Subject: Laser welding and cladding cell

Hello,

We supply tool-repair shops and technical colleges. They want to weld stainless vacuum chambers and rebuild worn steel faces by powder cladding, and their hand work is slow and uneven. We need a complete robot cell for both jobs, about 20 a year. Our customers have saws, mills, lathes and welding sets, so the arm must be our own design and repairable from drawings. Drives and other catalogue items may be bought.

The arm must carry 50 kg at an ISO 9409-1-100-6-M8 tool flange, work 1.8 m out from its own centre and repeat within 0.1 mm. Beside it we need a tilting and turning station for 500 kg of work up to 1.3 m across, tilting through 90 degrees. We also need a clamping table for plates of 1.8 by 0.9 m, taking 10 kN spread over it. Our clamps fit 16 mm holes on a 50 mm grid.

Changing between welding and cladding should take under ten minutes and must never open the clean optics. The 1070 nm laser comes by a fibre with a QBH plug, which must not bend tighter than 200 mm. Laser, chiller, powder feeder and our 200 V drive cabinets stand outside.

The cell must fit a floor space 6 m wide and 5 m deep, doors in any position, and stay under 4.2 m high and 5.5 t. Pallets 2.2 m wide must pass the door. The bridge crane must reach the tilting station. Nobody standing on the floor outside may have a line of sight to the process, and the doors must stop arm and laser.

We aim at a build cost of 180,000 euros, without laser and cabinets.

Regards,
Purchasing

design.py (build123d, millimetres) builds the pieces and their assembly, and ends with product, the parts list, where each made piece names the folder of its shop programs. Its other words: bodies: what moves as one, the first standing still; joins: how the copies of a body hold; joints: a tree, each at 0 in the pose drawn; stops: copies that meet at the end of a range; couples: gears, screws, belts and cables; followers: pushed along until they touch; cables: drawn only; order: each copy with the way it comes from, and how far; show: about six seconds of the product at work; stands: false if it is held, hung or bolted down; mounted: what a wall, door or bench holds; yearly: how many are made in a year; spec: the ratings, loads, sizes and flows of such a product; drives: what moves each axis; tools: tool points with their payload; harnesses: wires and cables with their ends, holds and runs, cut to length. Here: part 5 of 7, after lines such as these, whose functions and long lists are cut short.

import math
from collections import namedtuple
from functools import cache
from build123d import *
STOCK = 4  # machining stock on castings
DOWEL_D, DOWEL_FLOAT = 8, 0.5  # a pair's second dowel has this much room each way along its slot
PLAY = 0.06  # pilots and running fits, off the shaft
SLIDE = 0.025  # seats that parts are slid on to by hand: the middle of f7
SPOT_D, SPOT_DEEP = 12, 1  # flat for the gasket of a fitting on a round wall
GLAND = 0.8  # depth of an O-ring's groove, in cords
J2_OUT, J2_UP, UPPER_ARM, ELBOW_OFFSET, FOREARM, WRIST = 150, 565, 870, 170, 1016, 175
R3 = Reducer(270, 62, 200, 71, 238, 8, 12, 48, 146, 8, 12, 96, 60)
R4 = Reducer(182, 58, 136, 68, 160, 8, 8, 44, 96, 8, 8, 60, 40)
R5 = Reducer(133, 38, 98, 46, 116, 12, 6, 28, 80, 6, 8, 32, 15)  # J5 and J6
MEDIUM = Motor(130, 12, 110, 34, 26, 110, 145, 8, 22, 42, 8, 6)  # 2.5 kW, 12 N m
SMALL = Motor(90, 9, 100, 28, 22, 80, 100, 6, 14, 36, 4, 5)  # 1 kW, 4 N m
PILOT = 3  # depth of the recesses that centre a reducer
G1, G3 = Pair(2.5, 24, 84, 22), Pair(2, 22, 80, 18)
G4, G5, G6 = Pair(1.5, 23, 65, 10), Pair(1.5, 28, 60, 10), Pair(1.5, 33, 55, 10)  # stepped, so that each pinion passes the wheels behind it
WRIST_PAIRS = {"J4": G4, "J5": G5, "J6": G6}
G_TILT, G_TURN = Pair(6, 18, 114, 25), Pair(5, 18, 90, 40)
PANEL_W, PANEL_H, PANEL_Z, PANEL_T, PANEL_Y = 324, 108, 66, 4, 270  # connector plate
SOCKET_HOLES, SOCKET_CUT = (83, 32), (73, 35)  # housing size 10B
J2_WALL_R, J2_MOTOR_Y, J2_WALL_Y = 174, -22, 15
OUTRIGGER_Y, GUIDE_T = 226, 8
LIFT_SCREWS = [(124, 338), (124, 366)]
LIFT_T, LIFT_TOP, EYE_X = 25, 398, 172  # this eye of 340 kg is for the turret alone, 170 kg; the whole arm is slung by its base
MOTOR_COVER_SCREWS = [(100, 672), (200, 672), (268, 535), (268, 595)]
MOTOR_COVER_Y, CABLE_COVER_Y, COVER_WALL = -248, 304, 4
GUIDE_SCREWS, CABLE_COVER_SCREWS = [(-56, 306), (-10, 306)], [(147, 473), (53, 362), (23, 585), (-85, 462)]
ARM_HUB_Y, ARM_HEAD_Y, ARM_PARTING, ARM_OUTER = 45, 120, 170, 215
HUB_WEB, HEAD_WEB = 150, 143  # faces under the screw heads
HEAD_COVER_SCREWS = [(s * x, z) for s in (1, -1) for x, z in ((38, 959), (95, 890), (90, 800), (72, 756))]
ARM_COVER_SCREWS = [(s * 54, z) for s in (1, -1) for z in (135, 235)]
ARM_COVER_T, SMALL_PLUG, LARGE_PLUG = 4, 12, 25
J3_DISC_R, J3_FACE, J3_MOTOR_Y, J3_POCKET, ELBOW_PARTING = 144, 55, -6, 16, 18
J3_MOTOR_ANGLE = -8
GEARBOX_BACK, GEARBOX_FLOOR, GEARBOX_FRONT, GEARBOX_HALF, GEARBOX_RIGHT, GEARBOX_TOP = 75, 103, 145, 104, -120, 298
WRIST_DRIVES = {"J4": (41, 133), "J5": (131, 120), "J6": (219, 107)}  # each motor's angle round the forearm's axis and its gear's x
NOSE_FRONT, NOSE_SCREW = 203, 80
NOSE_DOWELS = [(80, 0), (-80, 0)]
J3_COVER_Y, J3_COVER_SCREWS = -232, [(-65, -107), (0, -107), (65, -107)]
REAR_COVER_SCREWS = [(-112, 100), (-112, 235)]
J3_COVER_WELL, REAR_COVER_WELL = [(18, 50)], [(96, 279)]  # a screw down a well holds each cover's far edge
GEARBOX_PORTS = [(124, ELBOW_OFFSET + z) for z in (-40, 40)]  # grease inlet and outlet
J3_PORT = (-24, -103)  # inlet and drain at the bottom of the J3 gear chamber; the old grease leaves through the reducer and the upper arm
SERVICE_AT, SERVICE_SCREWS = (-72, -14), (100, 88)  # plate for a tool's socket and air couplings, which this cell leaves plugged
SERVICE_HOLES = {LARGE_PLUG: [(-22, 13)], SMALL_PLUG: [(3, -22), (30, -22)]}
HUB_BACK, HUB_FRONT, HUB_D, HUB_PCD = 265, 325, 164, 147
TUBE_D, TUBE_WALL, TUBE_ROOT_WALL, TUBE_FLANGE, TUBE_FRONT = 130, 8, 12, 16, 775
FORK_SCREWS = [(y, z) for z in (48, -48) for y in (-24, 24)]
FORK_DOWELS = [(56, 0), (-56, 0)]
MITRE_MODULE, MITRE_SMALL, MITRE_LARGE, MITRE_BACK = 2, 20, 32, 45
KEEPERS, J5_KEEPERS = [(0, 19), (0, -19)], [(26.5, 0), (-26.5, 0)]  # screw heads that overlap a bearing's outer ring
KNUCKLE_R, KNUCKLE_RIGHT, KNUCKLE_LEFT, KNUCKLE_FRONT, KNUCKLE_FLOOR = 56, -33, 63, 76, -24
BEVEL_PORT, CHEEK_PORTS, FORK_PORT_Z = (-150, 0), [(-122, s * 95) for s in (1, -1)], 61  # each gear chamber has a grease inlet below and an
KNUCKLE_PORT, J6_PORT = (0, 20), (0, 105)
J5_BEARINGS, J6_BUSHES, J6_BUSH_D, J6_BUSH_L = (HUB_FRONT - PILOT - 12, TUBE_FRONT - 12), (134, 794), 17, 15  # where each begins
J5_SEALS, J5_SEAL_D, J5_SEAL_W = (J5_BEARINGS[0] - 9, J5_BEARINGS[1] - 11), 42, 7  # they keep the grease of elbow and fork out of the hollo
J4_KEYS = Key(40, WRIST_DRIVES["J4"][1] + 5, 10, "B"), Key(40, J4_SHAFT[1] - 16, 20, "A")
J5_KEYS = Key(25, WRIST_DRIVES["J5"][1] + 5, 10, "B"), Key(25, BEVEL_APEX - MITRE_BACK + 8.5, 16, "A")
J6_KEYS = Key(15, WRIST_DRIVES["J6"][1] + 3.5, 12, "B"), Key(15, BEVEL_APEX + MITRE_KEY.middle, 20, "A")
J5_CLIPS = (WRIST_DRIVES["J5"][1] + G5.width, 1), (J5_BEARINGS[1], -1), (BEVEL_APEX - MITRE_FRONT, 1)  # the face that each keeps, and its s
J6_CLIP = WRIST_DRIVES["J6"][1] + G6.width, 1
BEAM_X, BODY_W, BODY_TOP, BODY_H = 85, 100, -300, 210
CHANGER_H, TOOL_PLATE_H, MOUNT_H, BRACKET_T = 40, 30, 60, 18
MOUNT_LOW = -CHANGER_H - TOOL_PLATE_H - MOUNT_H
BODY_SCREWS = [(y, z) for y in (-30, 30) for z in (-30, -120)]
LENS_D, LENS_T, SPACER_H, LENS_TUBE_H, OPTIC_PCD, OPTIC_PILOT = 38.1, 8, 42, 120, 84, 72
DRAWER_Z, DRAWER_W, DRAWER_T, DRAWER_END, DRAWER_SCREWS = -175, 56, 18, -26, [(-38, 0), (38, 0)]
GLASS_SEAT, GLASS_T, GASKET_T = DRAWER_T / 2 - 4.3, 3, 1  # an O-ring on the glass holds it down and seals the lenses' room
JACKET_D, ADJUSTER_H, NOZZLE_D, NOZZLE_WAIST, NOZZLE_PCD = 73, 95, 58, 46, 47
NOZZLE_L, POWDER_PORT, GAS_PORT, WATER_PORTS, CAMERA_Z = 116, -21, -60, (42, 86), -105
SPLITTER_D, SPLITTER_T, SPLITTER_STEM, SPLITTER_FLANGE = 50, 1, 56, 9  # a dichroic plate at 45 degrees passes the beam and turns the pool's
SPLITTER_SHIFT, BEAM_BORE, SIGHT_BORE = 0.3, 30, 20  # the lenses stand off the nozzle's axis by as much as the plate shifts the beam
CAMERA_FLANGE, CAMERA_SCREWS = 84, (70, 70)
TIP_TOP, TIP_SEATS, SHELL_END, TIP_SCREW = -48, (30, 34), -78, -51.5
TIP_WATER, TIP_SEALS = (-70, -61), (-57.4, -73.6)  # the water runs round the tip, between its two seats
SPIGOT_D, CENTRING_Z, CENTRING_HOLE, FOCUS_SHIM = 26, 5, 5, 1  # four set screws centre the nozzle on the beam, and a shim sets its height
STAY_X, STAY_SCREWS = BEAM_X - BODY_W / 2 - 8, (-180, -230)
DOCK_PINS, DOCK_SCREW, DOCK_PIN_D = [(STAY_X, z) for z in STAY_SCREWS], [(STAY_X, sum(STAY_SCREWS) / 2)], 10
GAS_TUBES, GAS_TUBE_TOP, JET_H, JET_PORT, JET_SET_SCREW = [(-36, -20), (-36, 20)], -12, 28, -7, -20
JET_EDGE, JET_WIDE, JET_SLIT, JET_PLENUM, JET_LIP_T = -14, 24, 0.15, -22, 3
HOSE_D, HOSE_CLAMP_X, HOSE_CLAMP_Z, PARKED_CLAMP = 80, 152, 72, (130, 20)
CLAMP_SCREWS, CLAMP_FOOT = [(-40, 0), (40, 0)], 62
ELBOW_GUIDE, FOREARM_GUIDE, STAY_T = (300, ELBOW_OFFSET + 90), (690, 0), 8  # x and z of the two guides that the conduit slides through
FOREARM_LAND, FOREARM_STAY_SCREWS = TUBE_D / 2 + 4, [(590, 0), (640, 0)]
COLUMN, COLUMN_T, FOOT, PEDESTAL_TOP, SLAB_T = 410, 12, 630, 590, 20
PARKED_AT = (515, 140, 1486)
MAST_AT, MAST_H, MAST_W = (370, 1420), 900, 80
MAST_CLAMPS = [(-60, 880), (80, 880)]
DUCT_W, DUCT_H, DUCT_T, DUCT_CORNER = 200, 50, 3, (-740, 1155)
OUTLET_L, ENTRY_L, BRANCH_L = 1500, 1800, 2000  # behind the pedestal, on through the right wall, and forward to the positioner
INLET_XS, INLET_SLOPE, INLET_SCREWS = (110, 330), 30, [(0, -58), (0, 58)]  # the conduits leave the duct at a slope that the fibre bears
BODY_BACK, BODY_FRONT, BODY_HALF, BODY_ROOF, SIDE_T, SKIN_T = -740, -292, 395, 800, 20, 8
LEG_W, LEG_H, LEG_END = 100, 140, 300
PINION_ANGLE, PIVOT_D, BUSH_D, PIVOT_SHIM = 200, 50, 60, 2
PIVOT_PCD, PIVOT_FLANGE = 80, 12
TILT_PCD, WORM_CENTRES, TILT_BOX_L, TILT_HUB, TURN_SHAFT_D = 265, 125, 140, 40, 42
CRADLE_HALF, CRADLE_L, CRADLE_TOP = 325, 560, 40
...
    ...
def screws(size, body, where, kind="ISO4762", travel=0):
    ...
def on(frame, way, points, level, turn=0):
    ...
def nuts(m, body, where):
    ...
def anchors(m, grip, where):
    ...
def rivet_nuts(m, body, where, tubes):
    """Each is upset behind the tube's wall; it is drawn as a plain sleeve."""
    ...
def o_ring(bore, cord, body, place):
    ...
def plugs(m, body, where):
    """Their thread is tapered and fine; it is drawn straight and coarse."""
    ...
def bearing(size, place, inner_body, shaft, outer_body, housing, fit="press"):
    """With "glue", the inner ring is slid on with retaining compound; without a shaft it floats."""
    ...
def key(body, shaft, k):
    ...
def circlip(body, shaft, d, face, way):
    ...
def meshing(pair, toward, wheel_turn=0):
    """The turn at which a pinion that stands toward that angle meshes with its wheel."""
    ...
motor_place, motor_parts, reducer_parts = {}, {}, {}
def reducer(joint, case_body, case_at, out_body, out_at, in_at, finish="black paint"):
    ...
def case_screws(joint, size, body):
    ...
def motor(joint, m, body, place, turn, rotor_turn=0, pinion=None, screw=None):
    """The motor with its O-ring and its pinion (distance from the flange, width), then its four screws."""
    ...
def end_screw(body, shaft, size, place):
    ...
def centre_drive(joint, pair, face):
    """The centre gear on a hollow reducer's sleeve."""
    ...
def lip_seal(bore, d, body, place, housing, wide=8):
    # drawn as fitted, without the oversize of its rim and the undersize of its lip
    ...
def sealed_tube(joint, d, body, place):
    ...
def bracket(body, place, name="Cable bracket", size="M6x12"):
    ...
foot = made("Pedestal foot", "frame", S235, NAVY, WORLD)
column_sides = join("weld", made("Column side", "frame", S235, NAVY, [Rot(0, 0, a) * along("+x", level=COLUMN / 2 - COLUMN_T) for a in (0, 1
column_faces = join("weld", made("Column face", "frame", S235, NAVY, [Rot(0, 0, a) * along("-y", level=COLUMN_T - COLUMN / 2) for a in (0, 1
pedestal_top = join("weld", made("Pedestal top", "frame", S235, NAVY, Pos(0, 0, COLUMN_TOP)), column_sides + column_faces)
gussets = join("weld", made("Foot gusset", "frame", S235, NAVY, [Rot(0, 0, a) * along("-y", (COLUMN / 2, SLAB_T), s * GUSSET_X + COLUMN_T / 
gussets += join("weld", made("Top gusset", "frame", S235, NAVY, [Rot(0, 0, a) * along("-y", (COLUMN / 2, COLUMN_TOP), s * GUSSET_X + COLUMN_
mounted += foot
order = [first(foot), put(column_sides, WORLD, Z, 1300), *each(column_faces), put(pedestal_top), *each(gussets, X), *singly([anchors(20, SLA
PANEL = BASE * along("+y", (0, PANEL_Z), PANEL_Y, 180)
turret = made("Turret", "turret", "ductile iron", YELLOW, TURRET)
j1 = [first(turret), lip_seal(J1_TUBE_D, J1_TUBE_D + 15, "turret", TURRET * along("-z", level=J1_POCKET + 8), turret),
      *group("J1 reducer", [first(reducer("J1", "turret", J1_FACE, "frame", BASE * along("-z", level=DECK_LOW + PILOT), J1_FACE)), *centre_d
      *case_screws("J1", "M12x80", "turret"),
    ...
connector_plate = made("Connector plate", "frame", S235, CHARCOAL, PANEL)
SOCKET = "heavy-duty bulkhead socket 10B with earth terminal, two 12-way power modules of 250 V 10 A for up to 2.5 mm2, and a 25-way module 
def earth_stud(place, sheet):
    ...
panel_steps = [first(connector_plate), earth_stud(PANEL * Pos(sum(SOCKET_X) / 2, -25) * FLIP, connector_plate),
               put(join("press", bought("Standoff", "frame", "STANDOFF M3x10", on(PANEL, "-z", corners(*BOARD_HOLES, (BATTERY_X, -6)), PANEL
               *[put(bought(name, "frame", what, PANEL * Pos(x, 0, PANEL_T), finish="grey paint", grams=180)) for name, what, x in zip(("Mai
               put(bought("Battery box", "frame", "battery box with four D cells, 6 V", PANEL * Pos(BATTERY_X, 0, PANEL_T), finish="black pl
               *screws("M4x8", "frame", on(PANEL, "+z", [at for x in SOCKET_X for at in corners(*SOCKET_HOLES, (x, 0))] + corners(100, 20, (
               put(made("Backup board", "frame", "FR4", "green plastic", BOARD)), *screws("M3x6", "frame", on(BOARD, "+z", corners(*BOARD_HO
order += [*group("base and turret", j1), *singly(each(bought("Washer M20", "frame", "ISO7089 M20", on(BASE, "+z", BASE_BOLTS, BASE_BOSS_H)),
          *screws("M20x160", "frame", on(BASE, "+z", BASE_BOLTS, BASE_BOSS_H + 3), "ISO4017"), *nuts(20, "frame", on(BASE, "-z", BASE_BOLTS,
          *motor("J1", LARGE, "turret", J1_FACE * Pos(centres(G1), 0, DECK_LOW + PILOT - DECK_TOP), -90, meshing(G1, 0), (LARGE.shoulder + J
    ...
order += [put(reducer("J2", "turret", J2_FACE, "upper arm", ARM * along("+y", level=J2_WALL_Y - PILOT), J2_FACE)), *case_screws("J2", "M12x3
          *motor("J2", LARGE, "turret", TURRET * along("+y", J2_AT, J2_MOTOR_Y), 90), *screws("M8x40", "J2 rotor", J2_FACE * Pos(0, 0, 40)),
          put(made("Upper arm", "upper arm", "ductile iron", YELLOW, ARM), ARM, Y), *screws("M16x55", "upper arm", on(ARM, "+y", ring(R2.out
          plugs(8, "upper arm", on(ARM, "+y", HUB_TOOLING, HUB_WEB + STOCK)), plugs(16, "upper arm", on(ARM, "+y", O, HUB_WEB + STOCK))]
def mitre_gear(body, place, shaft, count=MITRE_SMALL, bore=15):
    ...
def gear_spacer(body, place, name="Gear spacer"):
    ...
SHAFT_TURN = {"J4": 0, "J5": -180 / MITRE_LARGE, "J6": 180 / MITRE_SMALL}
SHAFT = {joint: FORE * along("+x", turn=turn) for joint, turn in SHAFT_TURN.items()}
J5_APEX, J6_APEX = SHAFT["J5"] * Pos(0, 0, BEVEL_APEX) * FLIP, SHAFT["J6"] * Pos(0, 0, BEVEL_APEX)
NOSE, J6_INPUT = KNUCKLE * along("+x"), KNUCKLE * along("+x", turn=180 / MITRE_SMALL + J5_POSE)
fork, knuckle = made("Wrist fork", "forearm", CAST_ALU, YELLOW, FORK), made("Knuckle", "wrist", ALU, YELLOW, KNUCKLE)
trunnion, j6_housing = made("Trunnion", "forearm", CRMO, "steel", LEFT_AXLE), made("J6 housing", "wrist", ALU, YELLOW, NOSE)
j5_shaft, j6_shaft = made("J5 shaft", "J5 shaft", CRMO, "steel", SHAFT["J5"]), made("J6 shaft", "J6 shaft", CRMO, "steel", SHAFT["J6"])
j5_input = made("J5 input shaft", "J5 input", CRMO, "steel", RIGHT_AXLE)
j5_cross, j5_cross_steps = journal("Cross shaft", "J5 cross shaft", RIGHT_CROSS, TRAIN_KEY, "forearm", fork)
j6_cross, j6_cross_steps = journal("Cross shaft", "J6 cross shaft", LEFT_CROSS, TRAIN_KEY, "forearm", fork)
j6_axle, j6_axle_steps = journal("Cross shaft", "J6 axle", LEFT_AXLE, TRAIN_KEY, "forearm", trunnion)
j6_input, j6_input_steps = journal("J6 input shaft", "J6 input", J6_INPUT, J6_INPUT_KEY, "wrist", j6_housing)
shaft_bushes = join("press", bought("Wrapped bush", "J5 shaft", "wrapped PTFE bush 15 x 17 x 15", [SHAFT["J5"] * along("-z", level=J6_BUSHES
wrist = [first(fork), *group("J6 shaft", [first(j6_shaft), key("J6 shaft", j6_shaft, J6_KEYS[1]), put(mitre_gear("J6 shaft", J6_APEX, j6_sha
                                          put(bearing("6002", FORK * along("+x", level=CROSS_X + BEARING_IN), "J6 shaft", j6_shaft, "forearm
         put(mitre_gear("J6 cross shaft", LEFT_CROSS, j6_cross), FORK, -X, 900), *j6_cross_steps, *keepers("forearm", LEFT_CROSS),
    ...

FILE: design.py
for way, s in (("+", 1), ("-", -1)):
    wrist += [plugs(8, "forearm", on(FORK, way + "z", [BEVEL_PORT, *CHEEK_PORTS], s * (FORK_PORT_Z - 1))), plugs(8, "wrist", on(KNUCKLE, way + "z", [KNUCKLE_PORT], s * KNUCKLE_R)),
              plugs(8, "wrist", on(NOSE, way + "y", [J6_PORT], s * (R5.d / 2 + 2)))]
join("press", j6_input, reducer_parts["J6"][2:])


# ---- J4 and the forearm
def dowels(body, where, housing, size=f"{DOWEL_D}x20", name="Dowel"):
    # m6 in H7; the interference is not drawn
    return put(join("press", bought(name, body, f"ISO2338 {size}", where), housing))


def shaft_gear(joint, body, shaft, fit):
    """With "glue" it is slid over its key with retaining compound."""
    return put(join(fit, made(f"{joint} gear", body, GEAR_STEEL, "steel", SHAFT[joint] * Pos(0, 0, WRIST_DRIVES[joint][1])), shaft), None, -Z)


AXIS4 = SHAFT["J4"]
J4_FACE = AXIS4 * Pos(0, 0, NOSE_FRONT - PILOT)
elbow, hub, forearm = made("Elbow housing", "elbow", CAST_ALU, YELLOW, ELBOW), made("Forearm hub", "forearm", ALU, YELLOW, AXIS4), made("Forearm", "forearm", CAST_ALU, YELLOW, FORE)
j4_shaft = made("J4 shaft", "J4 input", CRMO, "steel", AXIS4)
j5_shaft_steps = [first(j5_shaft), *each(shaft_bushes), circlip("J5 shaft", j5_shaft, 25, *J5_CLIPS[1]), put(bearing("6005", AXIS4 * Pos(0, 0, J5_BEARINGS[1]), "J5 shaft", j5_shaft, "forearm", forearm)),
                  put(gear_spacer("J5 shaft", J5_APEX, "Long gear spacer"), FORK, X), key("J5 shaft", j5_shaft, J5_KEYS[1])]
forearm_steps = [first(made("Gearbox nose", "elbow", ALU, YELLOW, FORE)), put(reducer("J4", "elbow", J4_FACE, "forearm", J4_FACE, J4_FACE)), *case_screws("J4", "M8x60", "elbow"),
                 # The J4 shaft is pressed in while the reducer's hub still lies open to an anvil
                 *group("J4 shaft", [first(join("press", j4_shaft, reducer_parts["J4"][2:])), *[key("J4 input", j4_shaft, k) for k in J4_KEYS], shaft_gear("J4", "J4 input", j4_shaft, "press")], FORE, -X),
                 put(hub), *screws("M8x50", "forearm", on(AXIS4, "+z", ring(R4.out_pcd, R4.out_n, 0), HUB_BACK + PILOT + 35)), lip_seal(25, J5_SEAL_D, "forearm", AXIS4 * Pos(0, 0, J5_SEALS[0]), hub, J5_SEAL_W),
                 put(bearing("6005", AXIS4 * Pos(0, 0, J5_BEARINGS[0]), "J5 shaft", j5_shaft, "forearm", hub, "glue")), *screws("M4x8", "forearm", on(AXIS4, "+z", J5_KEEPERS, HUB_FRONT - PILOT), "ISO7380"),
                 put(forearm, FORE, X), *screws("M8x30", "forearm", on(AXIS4, "+z", ring(HUB_PCD, 8), HUB_FRONT + TUBE_FLANGE)), lip_seal(25, J5_SEAL_D, "forearm", AXIS4 * Pos(0, 0, J5_SEALS[1]), forearm, J5_SEAL_W),
                 *group("J5 shaft", j5_shaft_steps, FORE, X, 900), *screws("M4x8", "forearm", on(AXIS4, "+z", J5_KEEPERS, TUBE_FRONT), "ISO7380"),
                 put(mitre_gear("J5 shaft", J5_APEX, j5_shaft, MITRE_LARGE, 25), FORK, X), circlip("J5 shaft", j5_shaft, 25, *J5_CLIPS[2]), dowels("forearm", on(AXIS4, "+z", FORK_DOWELS, TUBE_FRONT - 12), forearm),
                 *group("wrist", wrist, FORE, X, 900), *[step for k, s in ((0, 1), (2, -1)) for step in sidelong(screws("M8x30", "forearm", on(AXIS4, "+z", FORK_SCREWS[k:k + 2], TUBE_FRONT + 14), travel=33), FORE, (0, 0, 300 * s))],
                 circlip("J5 shaft", j5_shaft, 25, *J5_CLIPS[0]), key("J5 shaft", j5_shaft, J5_KEYS[0]), shaft_gear("J5", "J5 shaft", j5_shaft, "glue"),
                 circlip("J6 shaft", j6_shaft, 15, *J6_CLIP), key("J6 shaft", j6_shaft, J6_KEYS[0]), shaft_gear("J6", "J6 shaft", j6_shaft, "glue"),
                 put(bought("Shaft shim", "J6 shaft", "shim ring DIN 988 15 x 21, chosen to take up the end float", AXIS4 * Pos(0, 0, GEARBOX_FLOOR), material="steel"), None, -Z)]

# ---- J3 and the elbow
J3_PLACE = ELBOW * along("+y", level=J3_FACE - PILOT, turn=-J3_MOTOR_ANGLE)
elbow_steps = [first(elbow), lip_seal(J3_TUBE_D, J3_TUBE_D + 16, "elbow", ELBOW * along("+y", level=J3_POCKET - 8), elbow),
               *group("J3 reducer", [first(reducer("J3", "elbow", J3_PLACE, "upper arm", ELBOW * along("+y", level=J3_FACE - PILOT), J3_PLACE)), *centre_drive("J3", G3, J3_PLACE)], J3_PLACE), *case_screws("J3", "M12x70", "elbow"),
               *motor("J3", MEDIUM, "elbow", J3_PLACE * Pos(centres(G3), 0, J3_MOTOR_Y - J3_FACE + PILOT), J3_MOTOR_ANGLE + 90, meshing(G3, 0), (MEDIUM.shoulder + J3_PINION_HUB, G3.width), "M6x20"),
               put(bearing("6002", AXIS4 * Pos(0, 0, GEARBOX_FLOOR - 9), "J6 shaft", [], "elbow", elbow)), dowels("elbow", on(AXIS4, "+z", NOSE_DOWELS, GEARBOX_FRONT - 12), elbow),
               *group("forearm", forearm_steps, FORE, X), *singly(screws("M10x50", "elbow", on(AXIS4, "+z", corners(2 * NOSE_SCREW, 2 * NOSE_SCREW), GEARBOX_FRONT + 30)))]
for (joint, (angle, x)), size, turn in zip(WRIST_DRIVES.items(), ("M5x50", "M5x40", "M5x25"), (90, 0, 0)):
    elbow_steps += motor(joint, SMALL, "elbow", ELBOW * along("+x", WRIST_MOTORS[joint], GEARBOX_BACK), turn, meshing(WRIST_PAIRS[joint], angle, SHAFT_TURN[joint]), (x - GEARBOX_BACK, G4.width), size)
elbow_steps += [plugs(8, "elbow", on(ELBOW, "-y", GEARBOX_PORTS, GEARBOX_RIGHT) + on(ELBOW, "-y", [J3_PORT], J3_MOTOR_Y)), *bracket("elbow", ELBOW * ELBOW_BRACKET, "Long cable bracket")]
order += [*group("elbow", elbow_steps, ELBOW, -Y), *screws("M12x40", "upper arm", on(ARM, "+y", ring(R3.out_pcd, R3.out_n, 0, J3_AT), HEAD_WEB)),
          plugs(8, "upper arm", on(ARM, "+y", HEAD_TOOLING, HEAD_WEB + STOCK)), *sealed_tube("J3", J3_TUBE_D, "upper arm", ARM * along("-y", J3_AT, HEAD_WEB)),
          *screws("M5x12", "upper arm", on(ARM, "+y", ring(J3_TUBE_D + 18, 3, about=J3_AT), HEAD_WEB + 5)),
          put(made("Cable guide", "turret", S235, YELLOW, TURRET * along("-y", level=OUTRIGGER_Y + GUIDE_T)), TURRET, Y), *screws("M8x20", "turret", on(TURRET, "+y", GUIDE_SCREWS, OUTRIGGER_Y + GUIDE_T)),
          *bracket("turret", TURRET * GUIDE_BRACKET, size="M6x10"),
          *group("lifting plate", [first(made("Lifting plate", "turret", S235, YELLOW, TURRET * along("-y", level=OUTRIGGER_Y + LIFT_T))),
                                   put(bought("Eyebolt", "turret", "eyebolt DIN 580 M12", TURRET * Pos(EYE_X, OUTRIGGER_Y + LIFT_T / 2, LIFT_TOP), material="steel", finish="blackened steel", threads=threads(12, O, 0, -20, male=True)))], TURRET, Y),
          *screws("M12x45", "turret", on(TURRET, "+y", LIFT_SCREWS, OUTRIGGER_Y + LIFT_T))]


# ---- Covers, once the harnesses lie
def blanking_plugs(d, body, where, sheet):
    return put(join("snap", bought(f"Blanking plug {d}", body, f"snap-in blanking plug for a hole of {d}", where, material="LDPE", finish="black plastic"), sheet), travel=40)


SERVICE = ELBOW * SERVICE_PLATE
j3_cover = [first(made("J3 motor cover", "elbow", "PA12", YELLOW, ELBOW)), put(service_plate := made("Service plate", "elbow", SHEET_ALU, YELLOW, SERVICE)),
            *screws("M5x16", "elbow", on(SERVICE, "+z", corners(*SERVICE_SCREWS), ARM_COVER_T)), *sidelong(nuts(5, "elbow", on(SERVICE, "-z", corners(*SERVICE_SCREWS), -COVER_WALL)), ELBOW, (0, 250, 0)),
            *[blanking_plugs(d, "elbow", on(SERVICE, "+z", points, ARM_COVER_T), service_plate) for d, points in SERVICE_HOLES.items()]]
ARM_CLIP = ARM * along("+y", ARM_BOSS, ARM_BOSS_Y)
order += [*group("connector plate", panel_steps, PANEL), *screws("M5x12", "frame", on(PANEL, "+z", PANEL_SCREWS, PANEL_T)),
          put(bought("Harness clip", "upper arm", "rubber-lined P clip DIN 3016, 13 x 15", ARM_CLIP, material="steel", finish="zinc steel", grams=12)), *screws("M6x12", "upper arm", [ARM_CLIP * Pos(0, 0, 2)]),
          put(made("J2 motor cover", "turret", "PA12", YELLOW, TURRET), TURRET, -Y), *screws("M5x16", "turret", on(TURRET, "-y", MOTOR_COVER_SCREWS, J2_MOTOR_Y - 8)),
          put(made("Cable cover", "turret", "PA12", YELLOW, TURRET), TURRET, Y), *screws("M5x12", "turret", on(TURRET, "+y", CABLE_COVER_SCREWS, OUTRIGGER_Y + GUIDE_T + 5)),
          put(made("Arm cover", "upper arm", SHEET_ALU, YELLOW, ARM * along("-y", level=ARM_OUTER + ARM_COVER_T)) + made("J3 axis cover", "upper arm", SHEET_ALU, YELLOW, ARM * along("-y", level=ARM_OUTER + ARM_COVER_T)), ARM, Y),
          *screws("M5x12", "upper arm", on(ARM, "+y", HEAD_COVER_SCREWS + ARM_COVER_SCREWS, ARM_OUTER + ARM_COVER_T)),
          blanking_plugs(SMALL_PLUG, "upper arm", on(ARM, "+y", [J3_GREASE_HOLE], ARM_OUTER + ARM_COVER_T), ["J3 axis cover-1"]),
          put(made("Wrist motor cover", "elbow", "PA12", YELLOW, ELBOW), ELBOW, -X), *screws("M5x16", "elbow", on(ELBOW, "-x", REAR_COVER_SCREWS + REAR_COVER_WELL, GEARBOX_BACK - 8), travel=260),
          *group("J3 cover", j3_cover, ELBOW, -Y), *screws("M5x16", "elbow", on(ELBOW, "-y", J3_COVER_SCREWS + J3_COVER_WELL, J3_MOTOR_Y - 8), travel=260)]


# ---- Heads
def fittings(body, where):
    return each(bought("Fitting", body, "push-in fitting M5 for 6 mm tube", where, material="brass", finish="nickel", threads=threads(5, O, 0, -4, male=True)))


def conduit_clamp(body, place, name="Conduit clamp", what="conduit holder, size 70"):
    """Its foot lies toward -y, on a plate 8 thick."""
    clamp = bought(name, body, what, place * Rot(0, 0, 180), finish="black plastic", grams=400, threads=threads(8, CLAMP_SCREWS, CLAMP_FOOT, CLAMP_FOOT - 16, "y"))
    return [put(clamp, place, Y), *screws("M8x20", body, on(place, "-y", CLAMP_SCREWS, -CLAMP_FOOT - 8))]


def hose_stay(name, frame, body, clamp):
    return [put(made(name, body, SHEET_ALU, "aluminium", frame * along("-y", level=-48))), *screws("M8x20", body, on(frame, "-y", [(STAY_X, z) for z in STAY_SCREWS], -56)), *conduit_clamp(body, clamp)]


def guide_place(frame, at, face):
    """Its z points along the forearm, and its foot at the plate that lies on that face."""
    return frame * along("+x", (face - STAY_T - CLAMP_FOOT, at[1]), at[0], 90)


def conduit_guide(name, frame, body, at, face, holes):
    steps = [first(made(name, body, SHEET_ALU, YELLOW, frame * along("-y", level=face))),
             *conduit_clamp(body, guide_place(frame, at, face), "Conduit guide", "hinged conduit holder with a swivelling slide insert, size 70")]
    return [*group(name.lower(), steps, frame, -Y, 200), *screws("M8x20", body, on(frame, "-y", holes, face - STAY_T))]


def head(frame, body):
    """What the two heads share, from the tool plate to the nozzle holder."""
    block = frame * Pos(BEAM_X, 0, BODY_TOP)
    barrel, splitter, camera = block * Pos(0, -SPLITTER_SHIFT), block * Pos(0, 0, CAMERA_Z), block * along("+y", (0, CAMERA_Z), BODY_W / 2 + SPLITTER_FLANGE)
    cap, drawer, holder = barrel * Pos(0, 0, LENS_TUBE_H), block * Pos(0, 0, DRAWER_Z), block * Pos(0, 0, -BODY_H)
    optics = [first(made("Head body", body, ALU, "aluminium", block)), put(made("Lens tube", body, ALU, "aluminium", barrel)), *screws("M5x16", body, on(barrel, "+z", ring(OPTIC_PCD, 4), 8))]
    for bore, z in ((58.8, 18.4), (52.8, 108.4)):
        optics.append(put(o_ring(bore, 2, body, barrel * Pos(0, 0, z))))
    optics.append(put(made("Water jacket", body, ALU, "aluminium", barrel)))
    for k in range(3):
        seat_z = LENS_SEAT + k * (LENS_T + SPACER_H)
        optics.append(put(bought("Lens", body, "coated fused silica lens, 38.1 across", barrel * Pos(0, 0, seat_z), material="glass", finish="clear")))
        optics += [put(made("Lens spacer", body, ALU, "aluminium", barrel * Pos(0, 0, seat_z + LENS_T)))] if k < 2 else []
    splitter_holder = made("Splitter holder", body, ALU, "aluminium", splitter)
    dichroic = bought("Beam splitter", body, f"fused silica dichroic plate {SPLITTER_D} x {SPLITTER_T} for 45 degrees: passes 1070 nm, reflects 400 to 950", splitter * Rot(45, 0, 0), material="glass", finish="clear")
    optics += [put(o_ring(34, 2, body, barrel * Pos(0, 0, LENS_TOP + GLAND))), put(made("Aperture cap", body, ALU, "aluminium", cap)), *screws("M4x16", body, on(cap, "+z", ring(47, 4), 10)),
               put(bought("Fibre socket", body, "QBH fibre receiver", cap * Pos(0, 0, 24), finish="stainless steel", grams=300, threads=threads(16, O, 0, -20, male=True))),
               *group(f"{body} drawer", [first(made("Glass drawer", body, ALU, "aluminium", drawer)),
                                         put(made("Drawer gasket", body, "silicone", "black rubber", drawer * along("+x", level=(BODY_W - (1 - GLAND) * GASKET_T) / 2)), None, -Z),
                                         put(bought("Cover glass", body, "fused silica window 37 x 3", drawer * Pos(0, 0, GLASS_SEAT), material="glass", finish="clear")),
                                         put(o_ring(33, 2, body, drawer * Pos(0, 0, GLASS_SEAT + GLASS_T + 0.75)))], frame, X),
               *screws("M5x16", body, on(drawer, "+x", DRAWER_SCREWS, BODY_W / 2 + 8)), put(o_ring(SPLITTER_STEM + 1, 2, body, camera * Pos(0, 0, -SPLITTER_FLANGE - GLAND))),
               *group(f"{body} splitter", [first(splitter_holder), put(join("glue", dichroic, splitter_holder))], frame, Y), put(o_ring(SIGHT_BORE + 1, 2, body, camera * Pos(0, 0, -GLAND))),
               put(bought("Pool camera", body, "melt pool camera with photodiodes and pyrometer, 24 V 5 W", camera, finish="aluminium", grams=450)), *screws("M5x25", body, on(camera, "+z", corners(*CAMERA_SCREWS), 8)),
               put(made("Nozzle holder", body, ALU, "aluminium", holder), None, -Z), *screws("M5x16", body, on(holder, "-z", ring(OPTIC_PCD, 4), -8)),
               *fittings(body, on(barrel, "+x", [(0, z) for z in WATER_PORTS], JACKET_D / 2 - SPOT_DEEP) + on(holder, "+x", [(0, GAS_PORT)], NOZZLE_D / 2 - SPOT_DEEP))]
    plate_low = -CHANGER_H - TOOL_PLATE_H
    return [first(bought("Tool plate", body, CHANGER, frame, finish="black paint", grams=700, threads=threads(6, ring(94, 4), plate_low, plate_low + 14))),
            put(bought("Collision mount", body, "air-loaded collision sensor, size 110", frame, finish="aluminium", grams=1300, threads=threads(8, MOUNT_SCREWS, MOUNT_LOW, MOUNT_LOW + 16)), None, -Z),
            *screws("M6x40", body, on(frame, "-z", ring(94, 4), plate_low - 30)),
            put(made("Head bracket", body, ALU, "aluminium", frame), None, -Z), *screws("M8x30", body, on(frame, "-z", MOUNT_SCREWS, MOUNT_LOW - BRACKET_T)),
            *group(f"{body} optics", optics, frame, X), *screws("M8x30", body, on(block, "-x", BODY_SCREWS, -BODY_W / 2 - 16))]

def opposite(frame, axis, z, r):
    return [frame * along(way + axis, (0, z), s * r) for way, s in (("+", 1), ("-", -1))]


def set_screws(size, body, where):
    return each(bought(f"Set screw {size}", body, f"ISO4026 {size}", where), Z, 60)


def centring_screws(frame, body):
    """On the welding head they only close their holes."""
    return set_screws("M5x16", body, [place for axis in "xy" for place in opposite(frame, axis, CENTRING_Z, SPIGOT_D / 2 + 16)])


# The arm hangs its head on the free parking arm, and the changer's lever is opened by hand; every line stays with its head.
CHANGER = "manual tool changer 50 kg with locking lever, ISO 9409-1-100"
NOZZLE, JET = (frame * Pos(BEAM_X, 0, BODY_TOP - BODY_H - ADJUSTER_H) for frame in (HEAD, PARKED))
CLAMP, SPARE_CLAMP = HEAD * Pos(HOSE_CLAMP_X, CLAMP_FOOT - 48, HOSE_CLAMP_Z), PARKED * Pos(PARKED_CLAMP[0], CLAMP_FOOT - 48, PARKED_CLAMP[1])
tip_steps = [first(made("Nozzle tip", "flange", "copper", "copper", NOZZLE)), *[put(o_ring(d - 4 * GLAND, 2, "flange", NOZZLE * Pos(0, 0, z))) for d, z in zip(TIP_SEATS[::-1], TIP_SEALS[::-1])]]
cladding = [*head(HEAD, "flange"), put(made("Focus shim", "flange", INOX, "stainless steel", NOZZLE * Pos(0, 0, -FOCUS_SHIM)), None, -Z),
            put(made("Nozzle core", "flange", "copper", "copper", NOZZLE), None, -Z), put(made("Nozzle shell", "flange", "brass C360", "brass", NOZZLE), None, -Z),
            *screws("M4x45", "flange", on(NOZZLE, "-z", ring(NOZZLE_PCD, 4), -37)), *centring_screws(NOZZLE, "flange"),
            *group("nozzle tip", tip_steps, NOZZLE, -Z), *set_screws("M4x10", "flange", opposite(NOZZLE, "x", TIP_SCREW, TIP_SEATS[0] / 2 + 9)),
            *fittings("flange", opposite(NOZZLE, "y", POWDER_PORT, NOZZLE_D / 2 - SPOT_DEEP) + opposite(NOZZLE, "y", sum(TIP_WATER) / 2, NOZZLE_WAIST / 2 - SPOT_DEEP)),
            *hose_stay("Hose stay", HEAD, "flange", CLAMP)]
welding = [*head(PARKED, "frame"), put(made("Cross jet", "frame", ALU, "aluminium", JET), None, -Z), put(made("Jet lip", "frame", INOX, "stainless steel", JET * Pos(0, 0, -JET_H - JET_LIP_T)), None, -Z),
           *screws("M4x40", "frame", on(JET, "-z", ring(NOZZLE_PCD, 4), -JET_H - JET_LIP_T)), *centring_screws(JET, "frame"),
           *fittings("frame", on(JET, "-x", [(0, JET_PORT)], -48) + [JET * along(way, (GAS_TUBES[0][0], JET_PORT), 32 * s) for way, s in (("+y", 1), ("-y", -1))]),
           put(made("Gas tube", "frame", "copper", "copper", [JET * along("+z", (x, y), GAS_TUBE_TOP, math.degrees(math.atan2(-y, -x))) for x, y in GAS_TUBES]), None, -Z),
           *set_screws("M5x6", "frame", on(JET, "-x", [(y, JET_SET_SCREW) for _, y in GAS_TUBES], PLAY / 2 - 48)),
           *hose_stay("Short hose stay", PARKED, "frame", SPARE_CLAMP)]
DOCK_TURNS = [WORLD, Rot(0, 0, 90)]  # the second parking arm stands behind the column
parking_arms = pairwise("weld", made("Parking arm", "frame", S235, NAVY, [turn * along("-y", level=PARKED_AT[1] + 48 + COLUMN_T) for turn in DOCK_TURNS]), column_sides[:1] + column_faces[1:])
order[5:5] = each(parking_arms, X, 400)
order += [dowels("frame", on(turn * PARKED, "-y", DOCK_PINS, 48 + COLUMN_T), [arm], f"{DOCK_PIN_D}x32", "Parking pin") for turn, arm in zip(DOCK_TURNS, parking_arms)]
order += [dowels("flange", NOSE * Pos(*FLANGE_DOWEL, WRIST - 12), flange), put(bought("Tool changer", "flange", CHANGER, HEAD, finish="black paint", grams=1400), None, -Z),
          *screws("M8x35", "flange", on(HEAD, "-z", FLANGE_SCREWS, -26)), *group("cladding head", cladding, HEAD, -Z),
          *group("welding head", welding, WORLD, path=[(0, -30, 0), (400, 0, 0)]), *screws("M8x25", "frame", on(PARKED, "+y", DOCK_SCREW, 48 + COLUMN_T)),
          *conduit_guide("Hose bracket", ELBOW, "elbow", ELBOW_GUIDE, GEARBOX_RIGHT, HOSE_BRACKET_SCREWS),
          *conduit_guide("Forearm stay", FORE, "forearm", FOREARM_GUIDE, -FOREARM_LAND, FOREARM_STAY_SCREWS)]

# ---- Positioner
LEG_Y = BODY_HALF - LEG_W / 2 + 8
pads = made("Floor pad", "frame", S235, NAVY, [POSITIONER * Pos(x, s * LEG_Y) for s in (1, -1) for x in (BODY_BACK + 60, LEG_END - 85)])
legs = made("Positioner leg", "frame", S235, NAVY, [POSITIONER * Pos(BODY_BACK, s * LEG_Y, SLAB_T + LEG_H / 2) for s in (1, -1)])
pairwise("weld", pads, [name for name in legs for _ in (1, 2)])
leg_caps = pairwise("weld", made("Leg cap", "frame", S235, NAVY, [POSITIONER * Pos(LEG_END - LEG_H / 2, s * LEG_Y, SLAB_T + LEG_H / 2) * Rot(0, 45, 90) for s in (1, -1)]), legs)
sides = pairwise("weld", made("Drive side", "frame", S235, NAVY, POSITIONER * along("-y", level=BODY_HALF)) + made("Positioner side", "frame", S235, NAVY, POSITIONER * along("-y", level=-INSIDE_HALF)), legs)
skins = [join("weld", made(name, "frame", S235, NAVY, POSITIONER * place), sides) for name, place in
         (("Positioner back", along("+x", level=BODY_BACK)), ("Positioner front", along("+x", level=BODY_FRONT - SKIN_T)))]
mounted += pads
TILT_TURN = meshing(G_TILT, PINION_ANGLE)
TILT_SHAFT, TILT_BOX = POSITIONER * along("+y", PINION_AT, turn=-TILT_TURN), POSITIONER * along("+y", PINION_AT, BODY_HALF, 180)
TURN_BOX, RING = CRADLE * Pos(*TURN_PINION_AT, CRADLE_TOP - SLAB_T), Pos(0, 0, CRADLE_TOP - PILOT)
TURN_SHAFT, POSITIONER_PLUG = TURN_BOX * Rot(0, 0, meshing(G_TURN, TURN_ANGLE, FIXTURE_ANGLE)), POSITIONER * along("-x", POSITIONER_SOCKET, BODY_BACK)
TILT_UNIT = "low-backlash servo worm gearmotor 200 V 2.5 kW, 12 N m, 9 A, 100:1, with brake and absolute encoder"
TURN_UNIT = "low-backlash servo planetary gearmotor 200 V 1 kW, 4 N m, 4.5 A, 100:1, with eccentric pilot, brake and absolute encoder"
PIVOTS = [POSITIONER * along(way, PIVOT_SEAT_AT, turn=s * PIVOT_TURN) for way, s in (("+y", -1), ("-y", 1))]
SLEWING = "sealed four-point slewing ring with outer teeth, module 5, 90 teeth"
SWIVEL, SWIVELS = "spherical plain bearing GE 50 ES-2RS, 50 x 75 x 35", [CRADLE * along(way) * Pos(0, 0, PIVOT_MIDDLE) for way in ("+y", "-y")]
deck = made("Cradle deck", "cradle", S235, NAVY, CRADLE * Pos(0, 0, CRADLE_TOP - SLAB_T))
sectors = made("Sector", "cradle", C45, NAVY, [CRADLE * along("-y", level=y) for y in (SECTOR_OUT, -CRADLE_HALF)])
cradle = [first(deck), *bracket("cradle", CRADLE * CRADLE_BRACKET), put(cheeks := join("weld", made("Cradle cheek", "cradle", S235, NAVY, [CRADLE * Rot(0, 0, a) * along("-y", level=SIDE_T - CRADLE_HALF) for a in (180, 0)]), deck), WORLD, -Z),
          put(sectors[:1], WORLD, Y), put(sectors[1:], WORLD, -Y), *screws("M16x45", "cradle", on(CRADLE, "+y", SECTOR_SCREWS, SECTOR_OUT) + on(CRADLE, "-y", SECTOR_SCREWS, -SECTOR_OUT)),
          *[dowels("cradle", on(CRADLE, way, SECTOR_DOWELS, s * (SECTOR_OUT - 42)), [cheek], "12x40", "Sector dowel") for way, s, cheek in zip(("+y", "-y"), (1, -1), cheeks)],
          *[put(join("press", bought("Pivot outer ring", "cradle", SWIVEL, place, material="steel", finish="blackened steel"), [sector])
                + bought("Pivot inner ring", "frame", SWIVEL, place, material="steel", finish="blackened steel")) for place, sector in zip(SWIVELS, sectors)],
          put(bought("Slewing inner ring", "cradle", SLEWING, CRADLE * RING, material="steel", grams=17000)
              + bought("Slewing gear ring", "faceplate", SLEWING, FACEPLATE * RING, material="steel", finish="steel", grams=25000, threads=threads(12, ring(RING_OUT_PCD, 8), RING_H, RING_H - 30))),
          *screws("M12x50", "cradle", on(CRADLE * RING, "+z", ring(RING_IN_PCD, 8), 34)),
          put(bought("Turn gearmotor", "cradle", TURN_UNIT, TURN_BOX, finish="black paint", grams=13000) + bought("Turn output", "turn pinion", TURN_UNIT, TURN_SHAFT, material="steel", grams=1600, threads=threads(8, O, 62, 40)), None, -Z),
          *screws("M8x30", "cradle", on(TURN_BOX, "-z", ring(MEDIUM.pcd, 4, about=TURN_OFFSET), -12)),
          put(made("Turn pinion", "turn pinion", GEAR_STEEL, "steel", TURN_SHAFT * Pos(0, 0, 30))), *end_screw("turn pinion", TURN_SHAFT_D, "M8x20", TURN_SHAFT * Pos(0, 0, 24 + G_TURN.width))]
tilt_shaft = made("Tilt shaft", "tilt shaft", C45, "steel", TILT_SHAFT)
tilt_pinions = made("Tilt pinion", "tilt shaft", CRMO, "steel", [TILT_SHAFT * side * Pos(0, 0, -SECTOR_OUT) for side in (WORLD, FLIP)])
BEAM_Z, RAIL_Z, ARM_XS = FIXTURE_LOW + FIXTURE_BEAM / 2, FIXTURE_LOW + FIXTURE_BEAM, (5, -295)
beam = made("Fixture beam", "faceplate", S235, NAVY, FACEPLATE * Pos(-590, -145, BEAM_Z))
fixture_arms = join("weld", made("Fixture arm", "faceplate", S235, NAVY, [FACEPLATE * Pos(x, -85, BEAM_Z) * Rot(0, 0, 90) for x in ARM_XS]), beam)
beam_caps = made("Beam cap", "faceplate", S235, NAVY, [place_of[beam[0]] * along("-x"), place_of[beam[0]] * along("+x", level=940)] + [place_of[name] * along("+x", level=600) for name in fixture_arms])
lugs = made("Fixture lug", "faceplate", S235, NAVY, on(FACEPLATE, "+z", FIXTURE_BOLTS, FIXTURE_LOW))
rails = made("Long rail", "faceplate", S235, "blackened steel", FACEPLATE * Pos(-600, -145, RAIL_Z)) + made("Short rail", "faceplate", S235, "blackened steel", [FACEPLATE * Pos(x, -85, RAIL_Z) * Rot(0, 0, 90) for x in ARM_XS])
fixture_deck = join("weld", made("Fixture deck", "faceplate", S235, "blackened steel", CRADLE * Pos(0, 0, FIXTURE_TOP)), rails)
WORK, CHAMBER = CRADLE * Pos(*WORK_AT, FIXTURE_TOP + COLUMN_T), CRADLE * Pos(*CHAMBER_AT, FIXTURE_TOP + COLUMN_T + SKIN_T)
fixture = [first(beam), put(fixture_arms, None, X), *each(pairwise("weld", beam_caps, 2 * beam + fixture_arms)), put(pairwise("weld", lugs, 2 * beam + fixture_arms), WORLD, -Z),
           put(pairwise("weld", rails, beam + fixture_arms)[:1]), put(rails[1:]), put(fixture_deck),
           put(join("weld", made("Work riser", "faceplate", S235, "blackened steel", [WORK * Pos(x, -RISER_L / 2, RISER_H / 2) * Rot(0, 0, 90) for x in (-180, 180)]), fixture_deck))]
chamber_floor = made("Chamber floor", "faceplate", INOX, "stainless steel", CHAMBER * Pos(0, 0, -SKIN_T))
chamber_sides = join("weld", made("Chamber side", "faceplate", INOX, "stainless steel", CHAMBER * along("+x", level=CHAMBER_W / 2 - CHAMBER_T))
                     + made("Chamber port side", "faceplate", INOX, "stainless steel", CHAMBER * along("+x", level=-CHAMBER_W / 2)), chamber_floor)
chamber_ends = [join("weld", made(name, "faceplate", INOX, "stainless steel", CHAMBER * Rot(0, 0, a) * along("-y", level=CHAMBER_T - CHAMBER_D / 2)), chamber_floor + chamber_sides)[0] for name, a in (("Chamber face", 0), ("Chamber back", 180))]
ports = [bought(f"Port {d}", "faceplate", f"stainless half nipple {d} with blank flange", CHAMBER * place, material=INOX, finish="stainless steel")[0]
         for d, place in [(d, along("-y", at, -CHAMBER_D / 2)) for at, d in CHAMBER_PORTS] + [(SIDE_PORT[1], along("-x", SIDE_PORT[0], -CHAMBER_W / 2))]]
POST_FOOT = CHAMBER * Pos(CHAMBER_W / 2 + 25, -140, 30)
chamber = [first(chamber_floor), put(chamber_sides[:1], WORLD, X), put(chamber_sides[1:], WORLD, -X), *each(chamber_ends), *each(pairwise("weld", ports, 2 * chamber_ends[:1] + chamber_sides[1:])),
           put(join("weld", made("Chamber flange", "faceplate", INOX, "stainless steel", CHAMBER * Pos(0, 0, CHAMBER_H)), chamber_ends)),
           put(chamber_posts := join("weld", made("Chamber post", "faceplate", INOX, "stainless steel", [POST_FOOT * Pos(0, y) * UPRIGHT for y in (0, 160)]), chamber_sides[:1]), WORLD, X),
           *each(join("weld", made("Post gusset", "faceplate", INOX, "stainless steel", [POST_FOOT * Rot(0, 0, a) * along("-y", (25, CHAMBER_POST), CHAMBER_T / 2) for a in (0, 180)]), chamber_posts[:1]), X),
           put(join("weld", made("Post strap", "faceplate", INOX, "stainless steel", POST_FOOT * along("-y", (0, 740), -25)), chamber_posts[:1])),
           put(made("Chamber lid", "faceplate", INOX, "stainless steel", CHAMBER * Pos(0, 0, CHAMBER_H + SLAB_T)), WORLD, -X, 700), *screws("M8x30", "faceplate", on(CHAMBER, "+z", LID_SCREWS, CHAMBER_H + 2 * SLAB_T))]
positioner = [first(legs[:1]), put(sides[:1], WORLD, Z, 900), put(skins[0], WORLD, -X), earth_stud(POSITIONER_PLUG * Pos(0, -70, -SKIN_T) * FLIP, skins[0]),
              put(skins[1], WORLD, X), put(sides[1:], WORLD, -Y), put(legs[1:], WORLD, -Y), put(pads, WORLD, -Z), *each(leg_caps),
              *bracket("frame", POSITIONER * BACK_BRACKET, "Long cable bracket", "M6x10"), put(bought("Grommet", "frame", "grommet for a hole of 40", POSITIONER * along("+x", GROMMET_AT, BODY_BACK), material="rubber", finish="black rubber"), WORLD, -X),
              *sidelong([put(bearing("6010", TILT_SHAFT * Pos(0, 0, -INSIDE_HALF - TILT_BEARING_W), "tilt shaft", tilt_shaft, "frame", sides[1:], "glue"), travel=60)], WORLD, (0, 0, 400)), put(tilt_pinions, WORLD, X, 900),
              *group("tilt shaft", [first(tilt_shaft), *[key("tilt shaft", tilt_shaft, k) for k in TILT_KEYS[:2]]], WORLD, Y, 1000),
              put(bearing("6010", TILT_SHAFT * Pos(0, 0, INSIDE_HALF), "tilt shaft", tilt_shaft, "frame", sides[:1], "glue")), key("tilt shaft", tilt_shaft, TILT_KEYS[2]),
              *set_screws("M8x16", "tilt shaft", [place_of[name] * along("-x", (0, -12), SLIDE / 2 - PIVOT_D / 2 - 16) for name in tilt_pinions]),
              put(bought("Tilt gearmotor", "frame", TILT_UNIT, TILT_BOX, finish=NAVY, grams=55000) + bought("Tilt output", "tilt shaft", TILT_UNIT, TILT_SHAFT * Pos(0, 0, BODY_HALF), material="steel", grams=3500)),
              *screws("M12x30", "frame", on(TILT_BOX, "+z", ring(TILT_PCD, 4), 14)),
              put(table_socket := bought("Socket", "frame", SOCKET, POSITIONER_PLUG, finish="grey paint", grams=180)), *screws("M4x12", "frame", on(POSITIONER_PLUG, "+z", corners(*SOCKET_HOLES), 4)),
              put(join("snap", bought("Socket hood", "frame", "heavy-duty hood 10B with plug modules, gland and two spring latches", POSITIONER_PLUG, finish="light grey paint", grams=280), table_socket)),
              *group("cradle", cradle, WORLD, point("y", polar(1, PINION_ANGLE - 180), 0), 900),
              put(made("Pivot spacer", "frame", C45, "blackened steel", SWIVELS), WORLD, Z),
              put(bought("Pivot shim", "frame", "laminated shim 50 x 76, peeled to the welded frame's width", [CRADLE * along(way) * Pos(0, 0, INSIDE_HALF - PIVOT_SHIM) for way in ("+y", "-y")], material="steel"), WORLD, Z),
              *each(made("Pivot pin", "frame", C45, NAVY, PIVOTS)), *screws("M8x30", "frame", [place for pin in PIVOTS for place in on(pin, "+z", ring(PIVOT_PCD, 4), BODY_HALF + PIVOT_FLANGE)]),
              *each(bought("Grease nipple", "frame", "grease nipple DIN 71412 A M8", [pin * Pos(0, 0, BODY_HALF + PIVOT_FLANGE) for pin in PIVOTS], material="steel", finish="zinc steel", threads=threads(8, O, 0, -6, male=True))),
              put(made("Positioner roof", "frame", S235, NAVY, POSITIONER * Pos(0, 0, BODY_ROOF - SKIN_T))), *screws("M6x20", "frame", on(POSITIONER, "+z", ROOF_SCREWS, BODY_ROOF), "ISO7380"),
              put(made("Faceplate", "faceplate", S235, "steel", FACEPLATE * Pos(0, 0, RING_TOP))), *screws("M12x50", "faceplate", on(FACEPLATE, "+z", ring(RING_OUT_PCD, 8), RING_TOP + 26)),
              *group("fixture", fixture), *screws("M16x55", "faceplate", on(FACEPLATE, "+z", FIXTURE_BOLTS, FIXTURE_LOW + SLAB_T)),
              put(made("Work plate", "faceplate", INOX, "stainless steel", WORK * Pos(0, 0, RISER_H))), *screws("M8x16", "faceplate", on(WORK, "+z", WORK_SCREWS, RISER_H + SKIN_T)),
              *group("chamber", chamber, WORLD, Y), *singly(screws("M8x16", "faceplate", on(CHAMBER, "+z", corners(CHAMBER_W + 40, CHAMBER_D - 180), 0)))]
mast_pad = made("Floor pad", "frame", S235, NAVY, Pos(*MAST_AT))
DUCT = Pos(*DUCT_CORNER, DUCT_H)
DUCTS = {"Outlet duct": (OUTLET_L, Pos(OUTLET_L / 2, -DUCT_W / 2) * Rot(0, 0, 90)), "Floor duct": (ENTRY_L, Pos(OUTLET_L + ENTRY_L / 2, -DUCT_W / 2) * Rot(0, 0, 90)),
         "Branch duct": (BRANCH_L, Pos(0, (DUCT_W - BRANCH_L) / 2) * Rot(0, 0, 180))}
ducts = [made(name, "frame", "galvanised steel DX51D", "zinc steel", DUCT * place * FLIP)[0] for name, (_, place) in DUCTS.items()]
DUCT_ANCHORS = [place for name, (length, _) in DUCTS.items() for place in on(places[name][0], "-z", duct_anchors(length), DUCT_H)]
INLETS = [Pos(x, DUCT_CORNER[1], DUCT_H) for x in INLET_XS]
inlet_nuts = [place for inlet in INLETS for place in on(inlet, "+z", INLET_SCREWS, 0)]
sleeves = bought("Duct sleeve", "frame", f"steel spacer sleeve 9 x 20 x {DUCT_H - DUCT_T}", DUCT_ANCHORS, material="steel", finish="zinc steel")
mounted += mast_pad + ducts + sleeves
order += [*group("positioner", positioner, WORLD, path=[(0, 150, 0), (-1600, 0, 0)]),
          *group("hose mast", [first(mast_pad), put(mast := join("weld", made("Hose mast", "frame", S235, NAVY, Pos(*MAST_AT, SLAB_T) * UPRIGHT), mast_pad), WORLD),
                               put(join("weld", made("Mast arm", "frame", S235, NAVY, along("-y", level=MAST_AT[1] - MAST_W / 2)), mast)),
                               *[step for x, z in MAST_CLAMPS for step in conduit_clamp("frame", Pos(x, MAST_AT[1] - MAST_W / 2 + CLAMP_FOOT, z))]], WORLD, Y),
          anchors(16, SLAB_T, [place_of[name] * Pos(0, y) for name, y in zip(pads + 2 * mast_pad, (78, 78, -78, -78, 78, -78))]),
          put(sleeves, WORLD, Z, 150), *singly([put(ducts, WORLD, Z, 150)]), anchors(8, DUCT_H, DUCT_ANCHORS), *rivet_nuts(5, "frame", inlet_nuts, 4 * ducts[:1]),
          put(bought("Conduit inlet", "frame", "slanted flange fitting for conduit, size 70", INLETS, finish="black plastic", grams=300)), *screws("M5x16", "frame", [place * Pos(0, 0, 4) for place in inlet_nuts], "ISO7380")]

# ---- Table; its legs are welded on
TABLE_LEGS = [TABLE * Pos(*at) for at in corners(TABLE_W - 2 * LEG_INSET, TABLE_L - 2 * LEG_INSET)]
table_top = made("Table top", "frame", S235, "steel", TABLE * Pos(0, 0, TABLE_H - TABLE_T))
table_sides = join("weld", made("Table side", "frame", S235, "steel", [TABLE * Rot(0, 0, a) * along("+x", (0, TABLE_H), TABLE_W / 2 - TABLE_T) for a in (0, 180)]), table_top)
table_ends = join("weld", made("Table end", "frame", S235, "steel", [TABLE * Rot(0, 0, a) * along("-y", (0, TABLE_H), TABLE_T - TABLE_L / 2) for a in (0, 180)]), table_top + table_sides)
table_ribs = join("weld", made("Table rib", "frame", S235, "steel", [TABLE * along("-y", (0, TABLE_H), y + TABLE_T / 2) for y in (-675, -225, 225, 675)]), table_top)
table_legs = join("weld", made("Table leg", "frame", S235, "#e0a010 paint", TABLE_LEGS), table_top)
feet = bought("Levelling foot", "frame", "levelling foot M24 with floor plate 180", TABLE_LEGS, material="steel", finish=NAVY, threads=threads(24, O, TABLE_FOOT_H, TABLE_FOOT_H + 50, male=True))
mounted += feet
order += group("table", [first(table_top), put(table_legs, WORLD, -Z), put(table_ribs, WORLD, -Z, 900), *each(table_sides), *each(table_ends),
                         put(pairwise("weld", made("Leg plug", "frame", S235, "#e0a010 paint", [place * Pos(0, 0, TABLE_FOOT_H) for place in TABLE_LEGS]), table_legs), WORLD, -Z), put(feet, WORLD, -Z)], WORLD, X)
order.append(anchors(12, 10, [leg * Pos(*at) for leg in TABLE_LEGS for at in FOOT_ANCHORS]))


# ---- Cabin
def screwed_on(names, body, face, holes, tubes, grip=SHEET_T):
    """The rivet nuts in a face, the piece that lies on it, and its screws."""
    return [*rivet_nuts(5, body, on(face, "+z", holes, 0), tubes), put(names, face), *screws("M5x16", body, on(face, "+z", holes, grip), "ISO7380")]


def bare_screws(body, where, tube):
    return [*rivet_nuts(5, body, where, len(where) * [tube]), *screws("M5x16", body, where, "ISO7380")]


def skin(name, body, face, holes, tubes, look=("steel DC01", GREY), wrapped=False):
    """A panel or an angle strip; a wrapped strip's leg points back past the tube."""
    return screwed_on(made(name, body, *look, face * Pos(0, 0, SHEET_T) * FLIP if wrapped else face), body, face, holes, tubes)


def between(rails, k=0):
    return 2 * [rails[k]] + 2 * [rails[k + 1]]


def wall_frame(frame, kind, jambs, entry, laps):
    """Each of laps names the strip, if any, that is stitch-welded to that stile."""
    bay, middle, rail = BAYS[kind], FRAME_DEEP / 2, f"{kind.title()} rail"
    stiles = [made("Jamb stile" if jamb else "Wall stile", "frame", S235, RED, frame * Pos(x, middle, 0) * UPRIGHT * hand)[0] for jamb, x, hand in zip(jambs, (FRAME_FACE / 2, bay - FRAME_FACE / 2), (WORLD, FLIP))]
    sills = made("Entry rail" if entry else rail, "frame", S235, RED, [frame * Pos(x - FRAME_FACE, middle, FRAME_FACE / 2) * Rot(0, 180, 0) for x in [ENTRY_BAY] * entry + [bay]])
    names = (rail if kind == "front" else f"{kind.title()} middle rail", rail)
    rails = join("weld", [made(name, "frame", S235, RED, frame * Pos(FRAME_FACE, middle, FRAME_FACE / 2 + k * RAIL_STEP))[0] for k, name in enumerate(names, 1)], stiles)
    pairwise("weld", [sills[0], sills[-1]], stiles)
    mounted.extend(sills)
    lower, upper = (frame * along("+y", (bay / 2, FRAME_FACE / 2 + k * RAIL_STEP), FRAME_DEEP) for k in (0.5, 1.5))
    strips = [put(join("weld", made(f"{lap} strip", "frame", S235, RED, frame * Pos(x, 0) * Rot(0, 0, turn * (lap == "Corner"))), [stile]), frame, -Y)
              for lap, stile, x, turn in zip(laps, stiles, (0, bay), (-90, 180)) if lap]
    steps = [first(stiles[:1]), put(sills[:1] + rails, frame, X), put(stiles[1:], frame, X), *[put([name], frame, Y) for name in sills[1:]], *strips,
             *skin("Entry panel" if entry else f"{kind.title()} panel", "frame", lower, wall_panel_screws(bay) + ENTRY_SCREWS * entry, 2 * rails[:1] + 2 * [sills[-1], sills[0]]),
             *skin(f"{kind.title()} panel", "frame", upper, wall_panel_screws(bay), between(rails)[::-1])]
    if kind != "front":
        steps += bare_screws("frame", on(frame, "-y", [(x, WALL_H / 2) for x in (RAIL_SCREW_INSET, bay - RAIL_SCREW_INSET)], 0), rails[0])
    return group(f"wall frame at {stiles[0]}", steps, frame, Y)

def wall(frame, kinds, stagger, posts=(True, True), entry=False, ends=(None, None)):
    """Frames side by side, bolted to each other and to the corner posts, and anchored."""
    edges = [sum(BAYS[kind] for kind in kinds[:k]) for k in range(len(kinds) + 1)]
    laps = zip([ends[0]] + [None] * len(kinds), ["Seam"] * (len(kinds) - 1) + [ends[1]])
    steps = [step for x, kind, lap in zip(edges, kinds, laps) for step in wall_frame(frame * Pos(x, 0, 0), kind, [not post for post in posts], entry and x == 0, lap)]
    ties = [(FRAME_DEEP / 2, z + stagger) for z in TIE_HEIGHTS]
    at_stiles = [place for x in edges[1:-1] for place in on(frame, "+x", ties, x + FRAME_WALL)]
    at_posts = on(frame, "+x", ties, FRAME_WALL) * posts[0] + on(frame, "-x", ties, edges[-1] - FRAME_WALL) * posts[1]
    steps += sidelong(screws("M8x16", "frame", at_stiles + at_posts) + nuts(8, "frame", [place * Pos(0, 0, -2 * FRAME_WALL) * FLIP for place in at_stiles]), frame, (0, -150, 0))
    feet = [x for a, b in zip(edges, edges[1:]) for x in (a + ANCHOR_INSET, b - ANCHOR_INSET)] + [ENTRY_BAY - ANCHOR_INSET, edges[1] - ENTRY_BAY + ANCHOR_INSET] * entry
    return steps + sidelong([anchors(8, FRAME_WALL, [frame * Pos(x, FRAME_DEEP / 2, 0) for x in feet])], frame, (0, -150, 0))


posts = made("Corner post", "frame", S235, RED, [CABIN * Pos(s * (CABIN_HALF + FRAME_DEEP / 2), y, 0) * UPRIGHT for s in (1, -1) for y in (CABIN_BACK + FRAME_DEEP / 2, CABIN_FRONT - FRAME_DEEP / 2)])
SIDE_BAYS, ROOF, LENGTHWISE = ["wide", "wide", "wide", "narrow"], CABIN * Pos(0, 0, WALL_H + ROOF_H / 2), Rot(0, 0, 90)
order += [put(posts, WORLD), earth_stud(CABIN * along("+y", (CABIN_HALF + FRAME_DEEP / 2, 300), CABIN_BACK + FRAME_DEEP), posts[:1]),
          *wall(CABIN * Pos(-CABIN_HALF, CABIN_BACK), ["narrow", *SIDE_BAYS], 0, ends=("Corner", "Corner")),
          *wall(CABIN * Pos(CABIN_HALF, CABIN_BACK) * Rot(0, 0, -90), SIDE_BAYS, TIE_STAGGER, entry=True, ends=(None, "Corner")),
          *wall(CABIN * Pos(-CABIN_HALF, CABIN_FRONT) * Rot(0, 0, 90), SIDE_BAYS[::-1], TIE_STAGGER, ends=("Corner", None)),
          *wall(CABIN * Pos(CABIN_HALF, CABIN_FRONT) * Rot(0, 0, 180), ["front"], 0, (True, False)), *wall(CABIN * Pos(BAYS["front"] - CABIN_HALF, CABIN_FRONT) * Rot(0, 0, 180), ["front"], 0, (False, True))]
roof_beams = [made(name, "frame", S235, RED, ROOF * Pos(-ROOF_HALF, y))[0] for name, y in (("Roof beam", 0), ("Rear roof beam", CABIN_BACK + ROOF_W / 2))]
rafters = join("weld", made("Rafter", "frame", S235, RED, [ROOF * Pos(x, ROOF_W / 2) * LENGTHWISE for x in ROOF_RAFTERS]), roof_beams)
REAR_TOPS, FRONT_TOPS = [(x, CABIN_BACK + FRAME_DEEP / 2) for x in REAR_TIES], [(x, CABIN_FRONT - FRAME_DEEP / 2) for x in FRONT_TIES]
LUG_FEET = [(s * (SLOT_HALF - ROOF_LUG_W / 2 - 2), 5 - ROOF_H / 2) for s in (1, -1)]
roof_lugs = made("Roof lug", "frame", S235, RED, on(ROOF, "-y", LUG_FEET, -ROOF_W / 2) + on(ROOF, "+y", LUG_FEET, CABIN_BACK + ROOF_W, 180))
rear_roof = [first(roof_beams[:1]), put(rafters, WORLD, Y), put(roof_beams[1:], WORLD, Y), *each(pairwise("weld", roof_lugs, between(roof_beams))),
             *rivet_nuts(8, "frame", on(CABIN, "-z", REAR_TOPS, WALL_H), roof_beams[1:] * len(REAR_TOPS))]
WALL_X, LAMP_SCREW_X, BALANCER_X = CABIN_HALF + FRAME_DEEP / 2, LAMP_X - 130, BAYS["wide"] / 2 - 10
for s, (outer, middle, inner) in ((-1, rafters[:3]), (1, rafters[3:])):
    rear_roof += rivet_nuts(8, "frame", on(CABIN, "-z", [(s * x, y) for x in (WALL_X, BALANCER_X) for y in RAFTER_TAPS[1:]] + [(s * LAMP_SCREW_X, BALANCER_Y)], WALL_H), [outer, outer, inner, inner, middle])
GIRDER_AT = [(x, GIRDER_Y) for x in GIRDER_SCREWS]
rear_roof += rivet_nuts(8, "frame", on(ROOF, "+z", GIRDER_AT, ROOF_H / 2), [name for x in GIRDER_SCREWS for name, at in zip(rafters, ROOF_RAFTERS) if abs(x - at) == GIRDER_INSET])
for kind, x in ROOF_PANELS:
    rear_roof += skin(f"{kind.title()} roof panel" if x else "Vent roof panel", "frame", ROOF * Pos(x, (ROOF_DEEP - ROOF_W) / 2, ROOF_H / 2), roof_panel_screws(kind), between(roof_beams))
rear_roof += [put(join("weld", made("Vent collar", "frame", S235, CHARCOAL, places["Vent roof panel"][0] * Pos(*VENT_AT)), ["Vent roof panel-1"])),
              put(made("Roof girder", "frame", S235, RED, ROOF * Pos(-ROOF_HALF, GIRDER_Y, (ROOF_H + GIRDER_H) / 2 + SHEET_T))),
              *screws("M8x20", "frame", on(ROOF, "+z", GIRDER_AT, ROOF_H / 2 + SHEET_T + ROOF_WALL), travel=GIRDER_H + 100)]
order += group("rear roof", rear_roof)
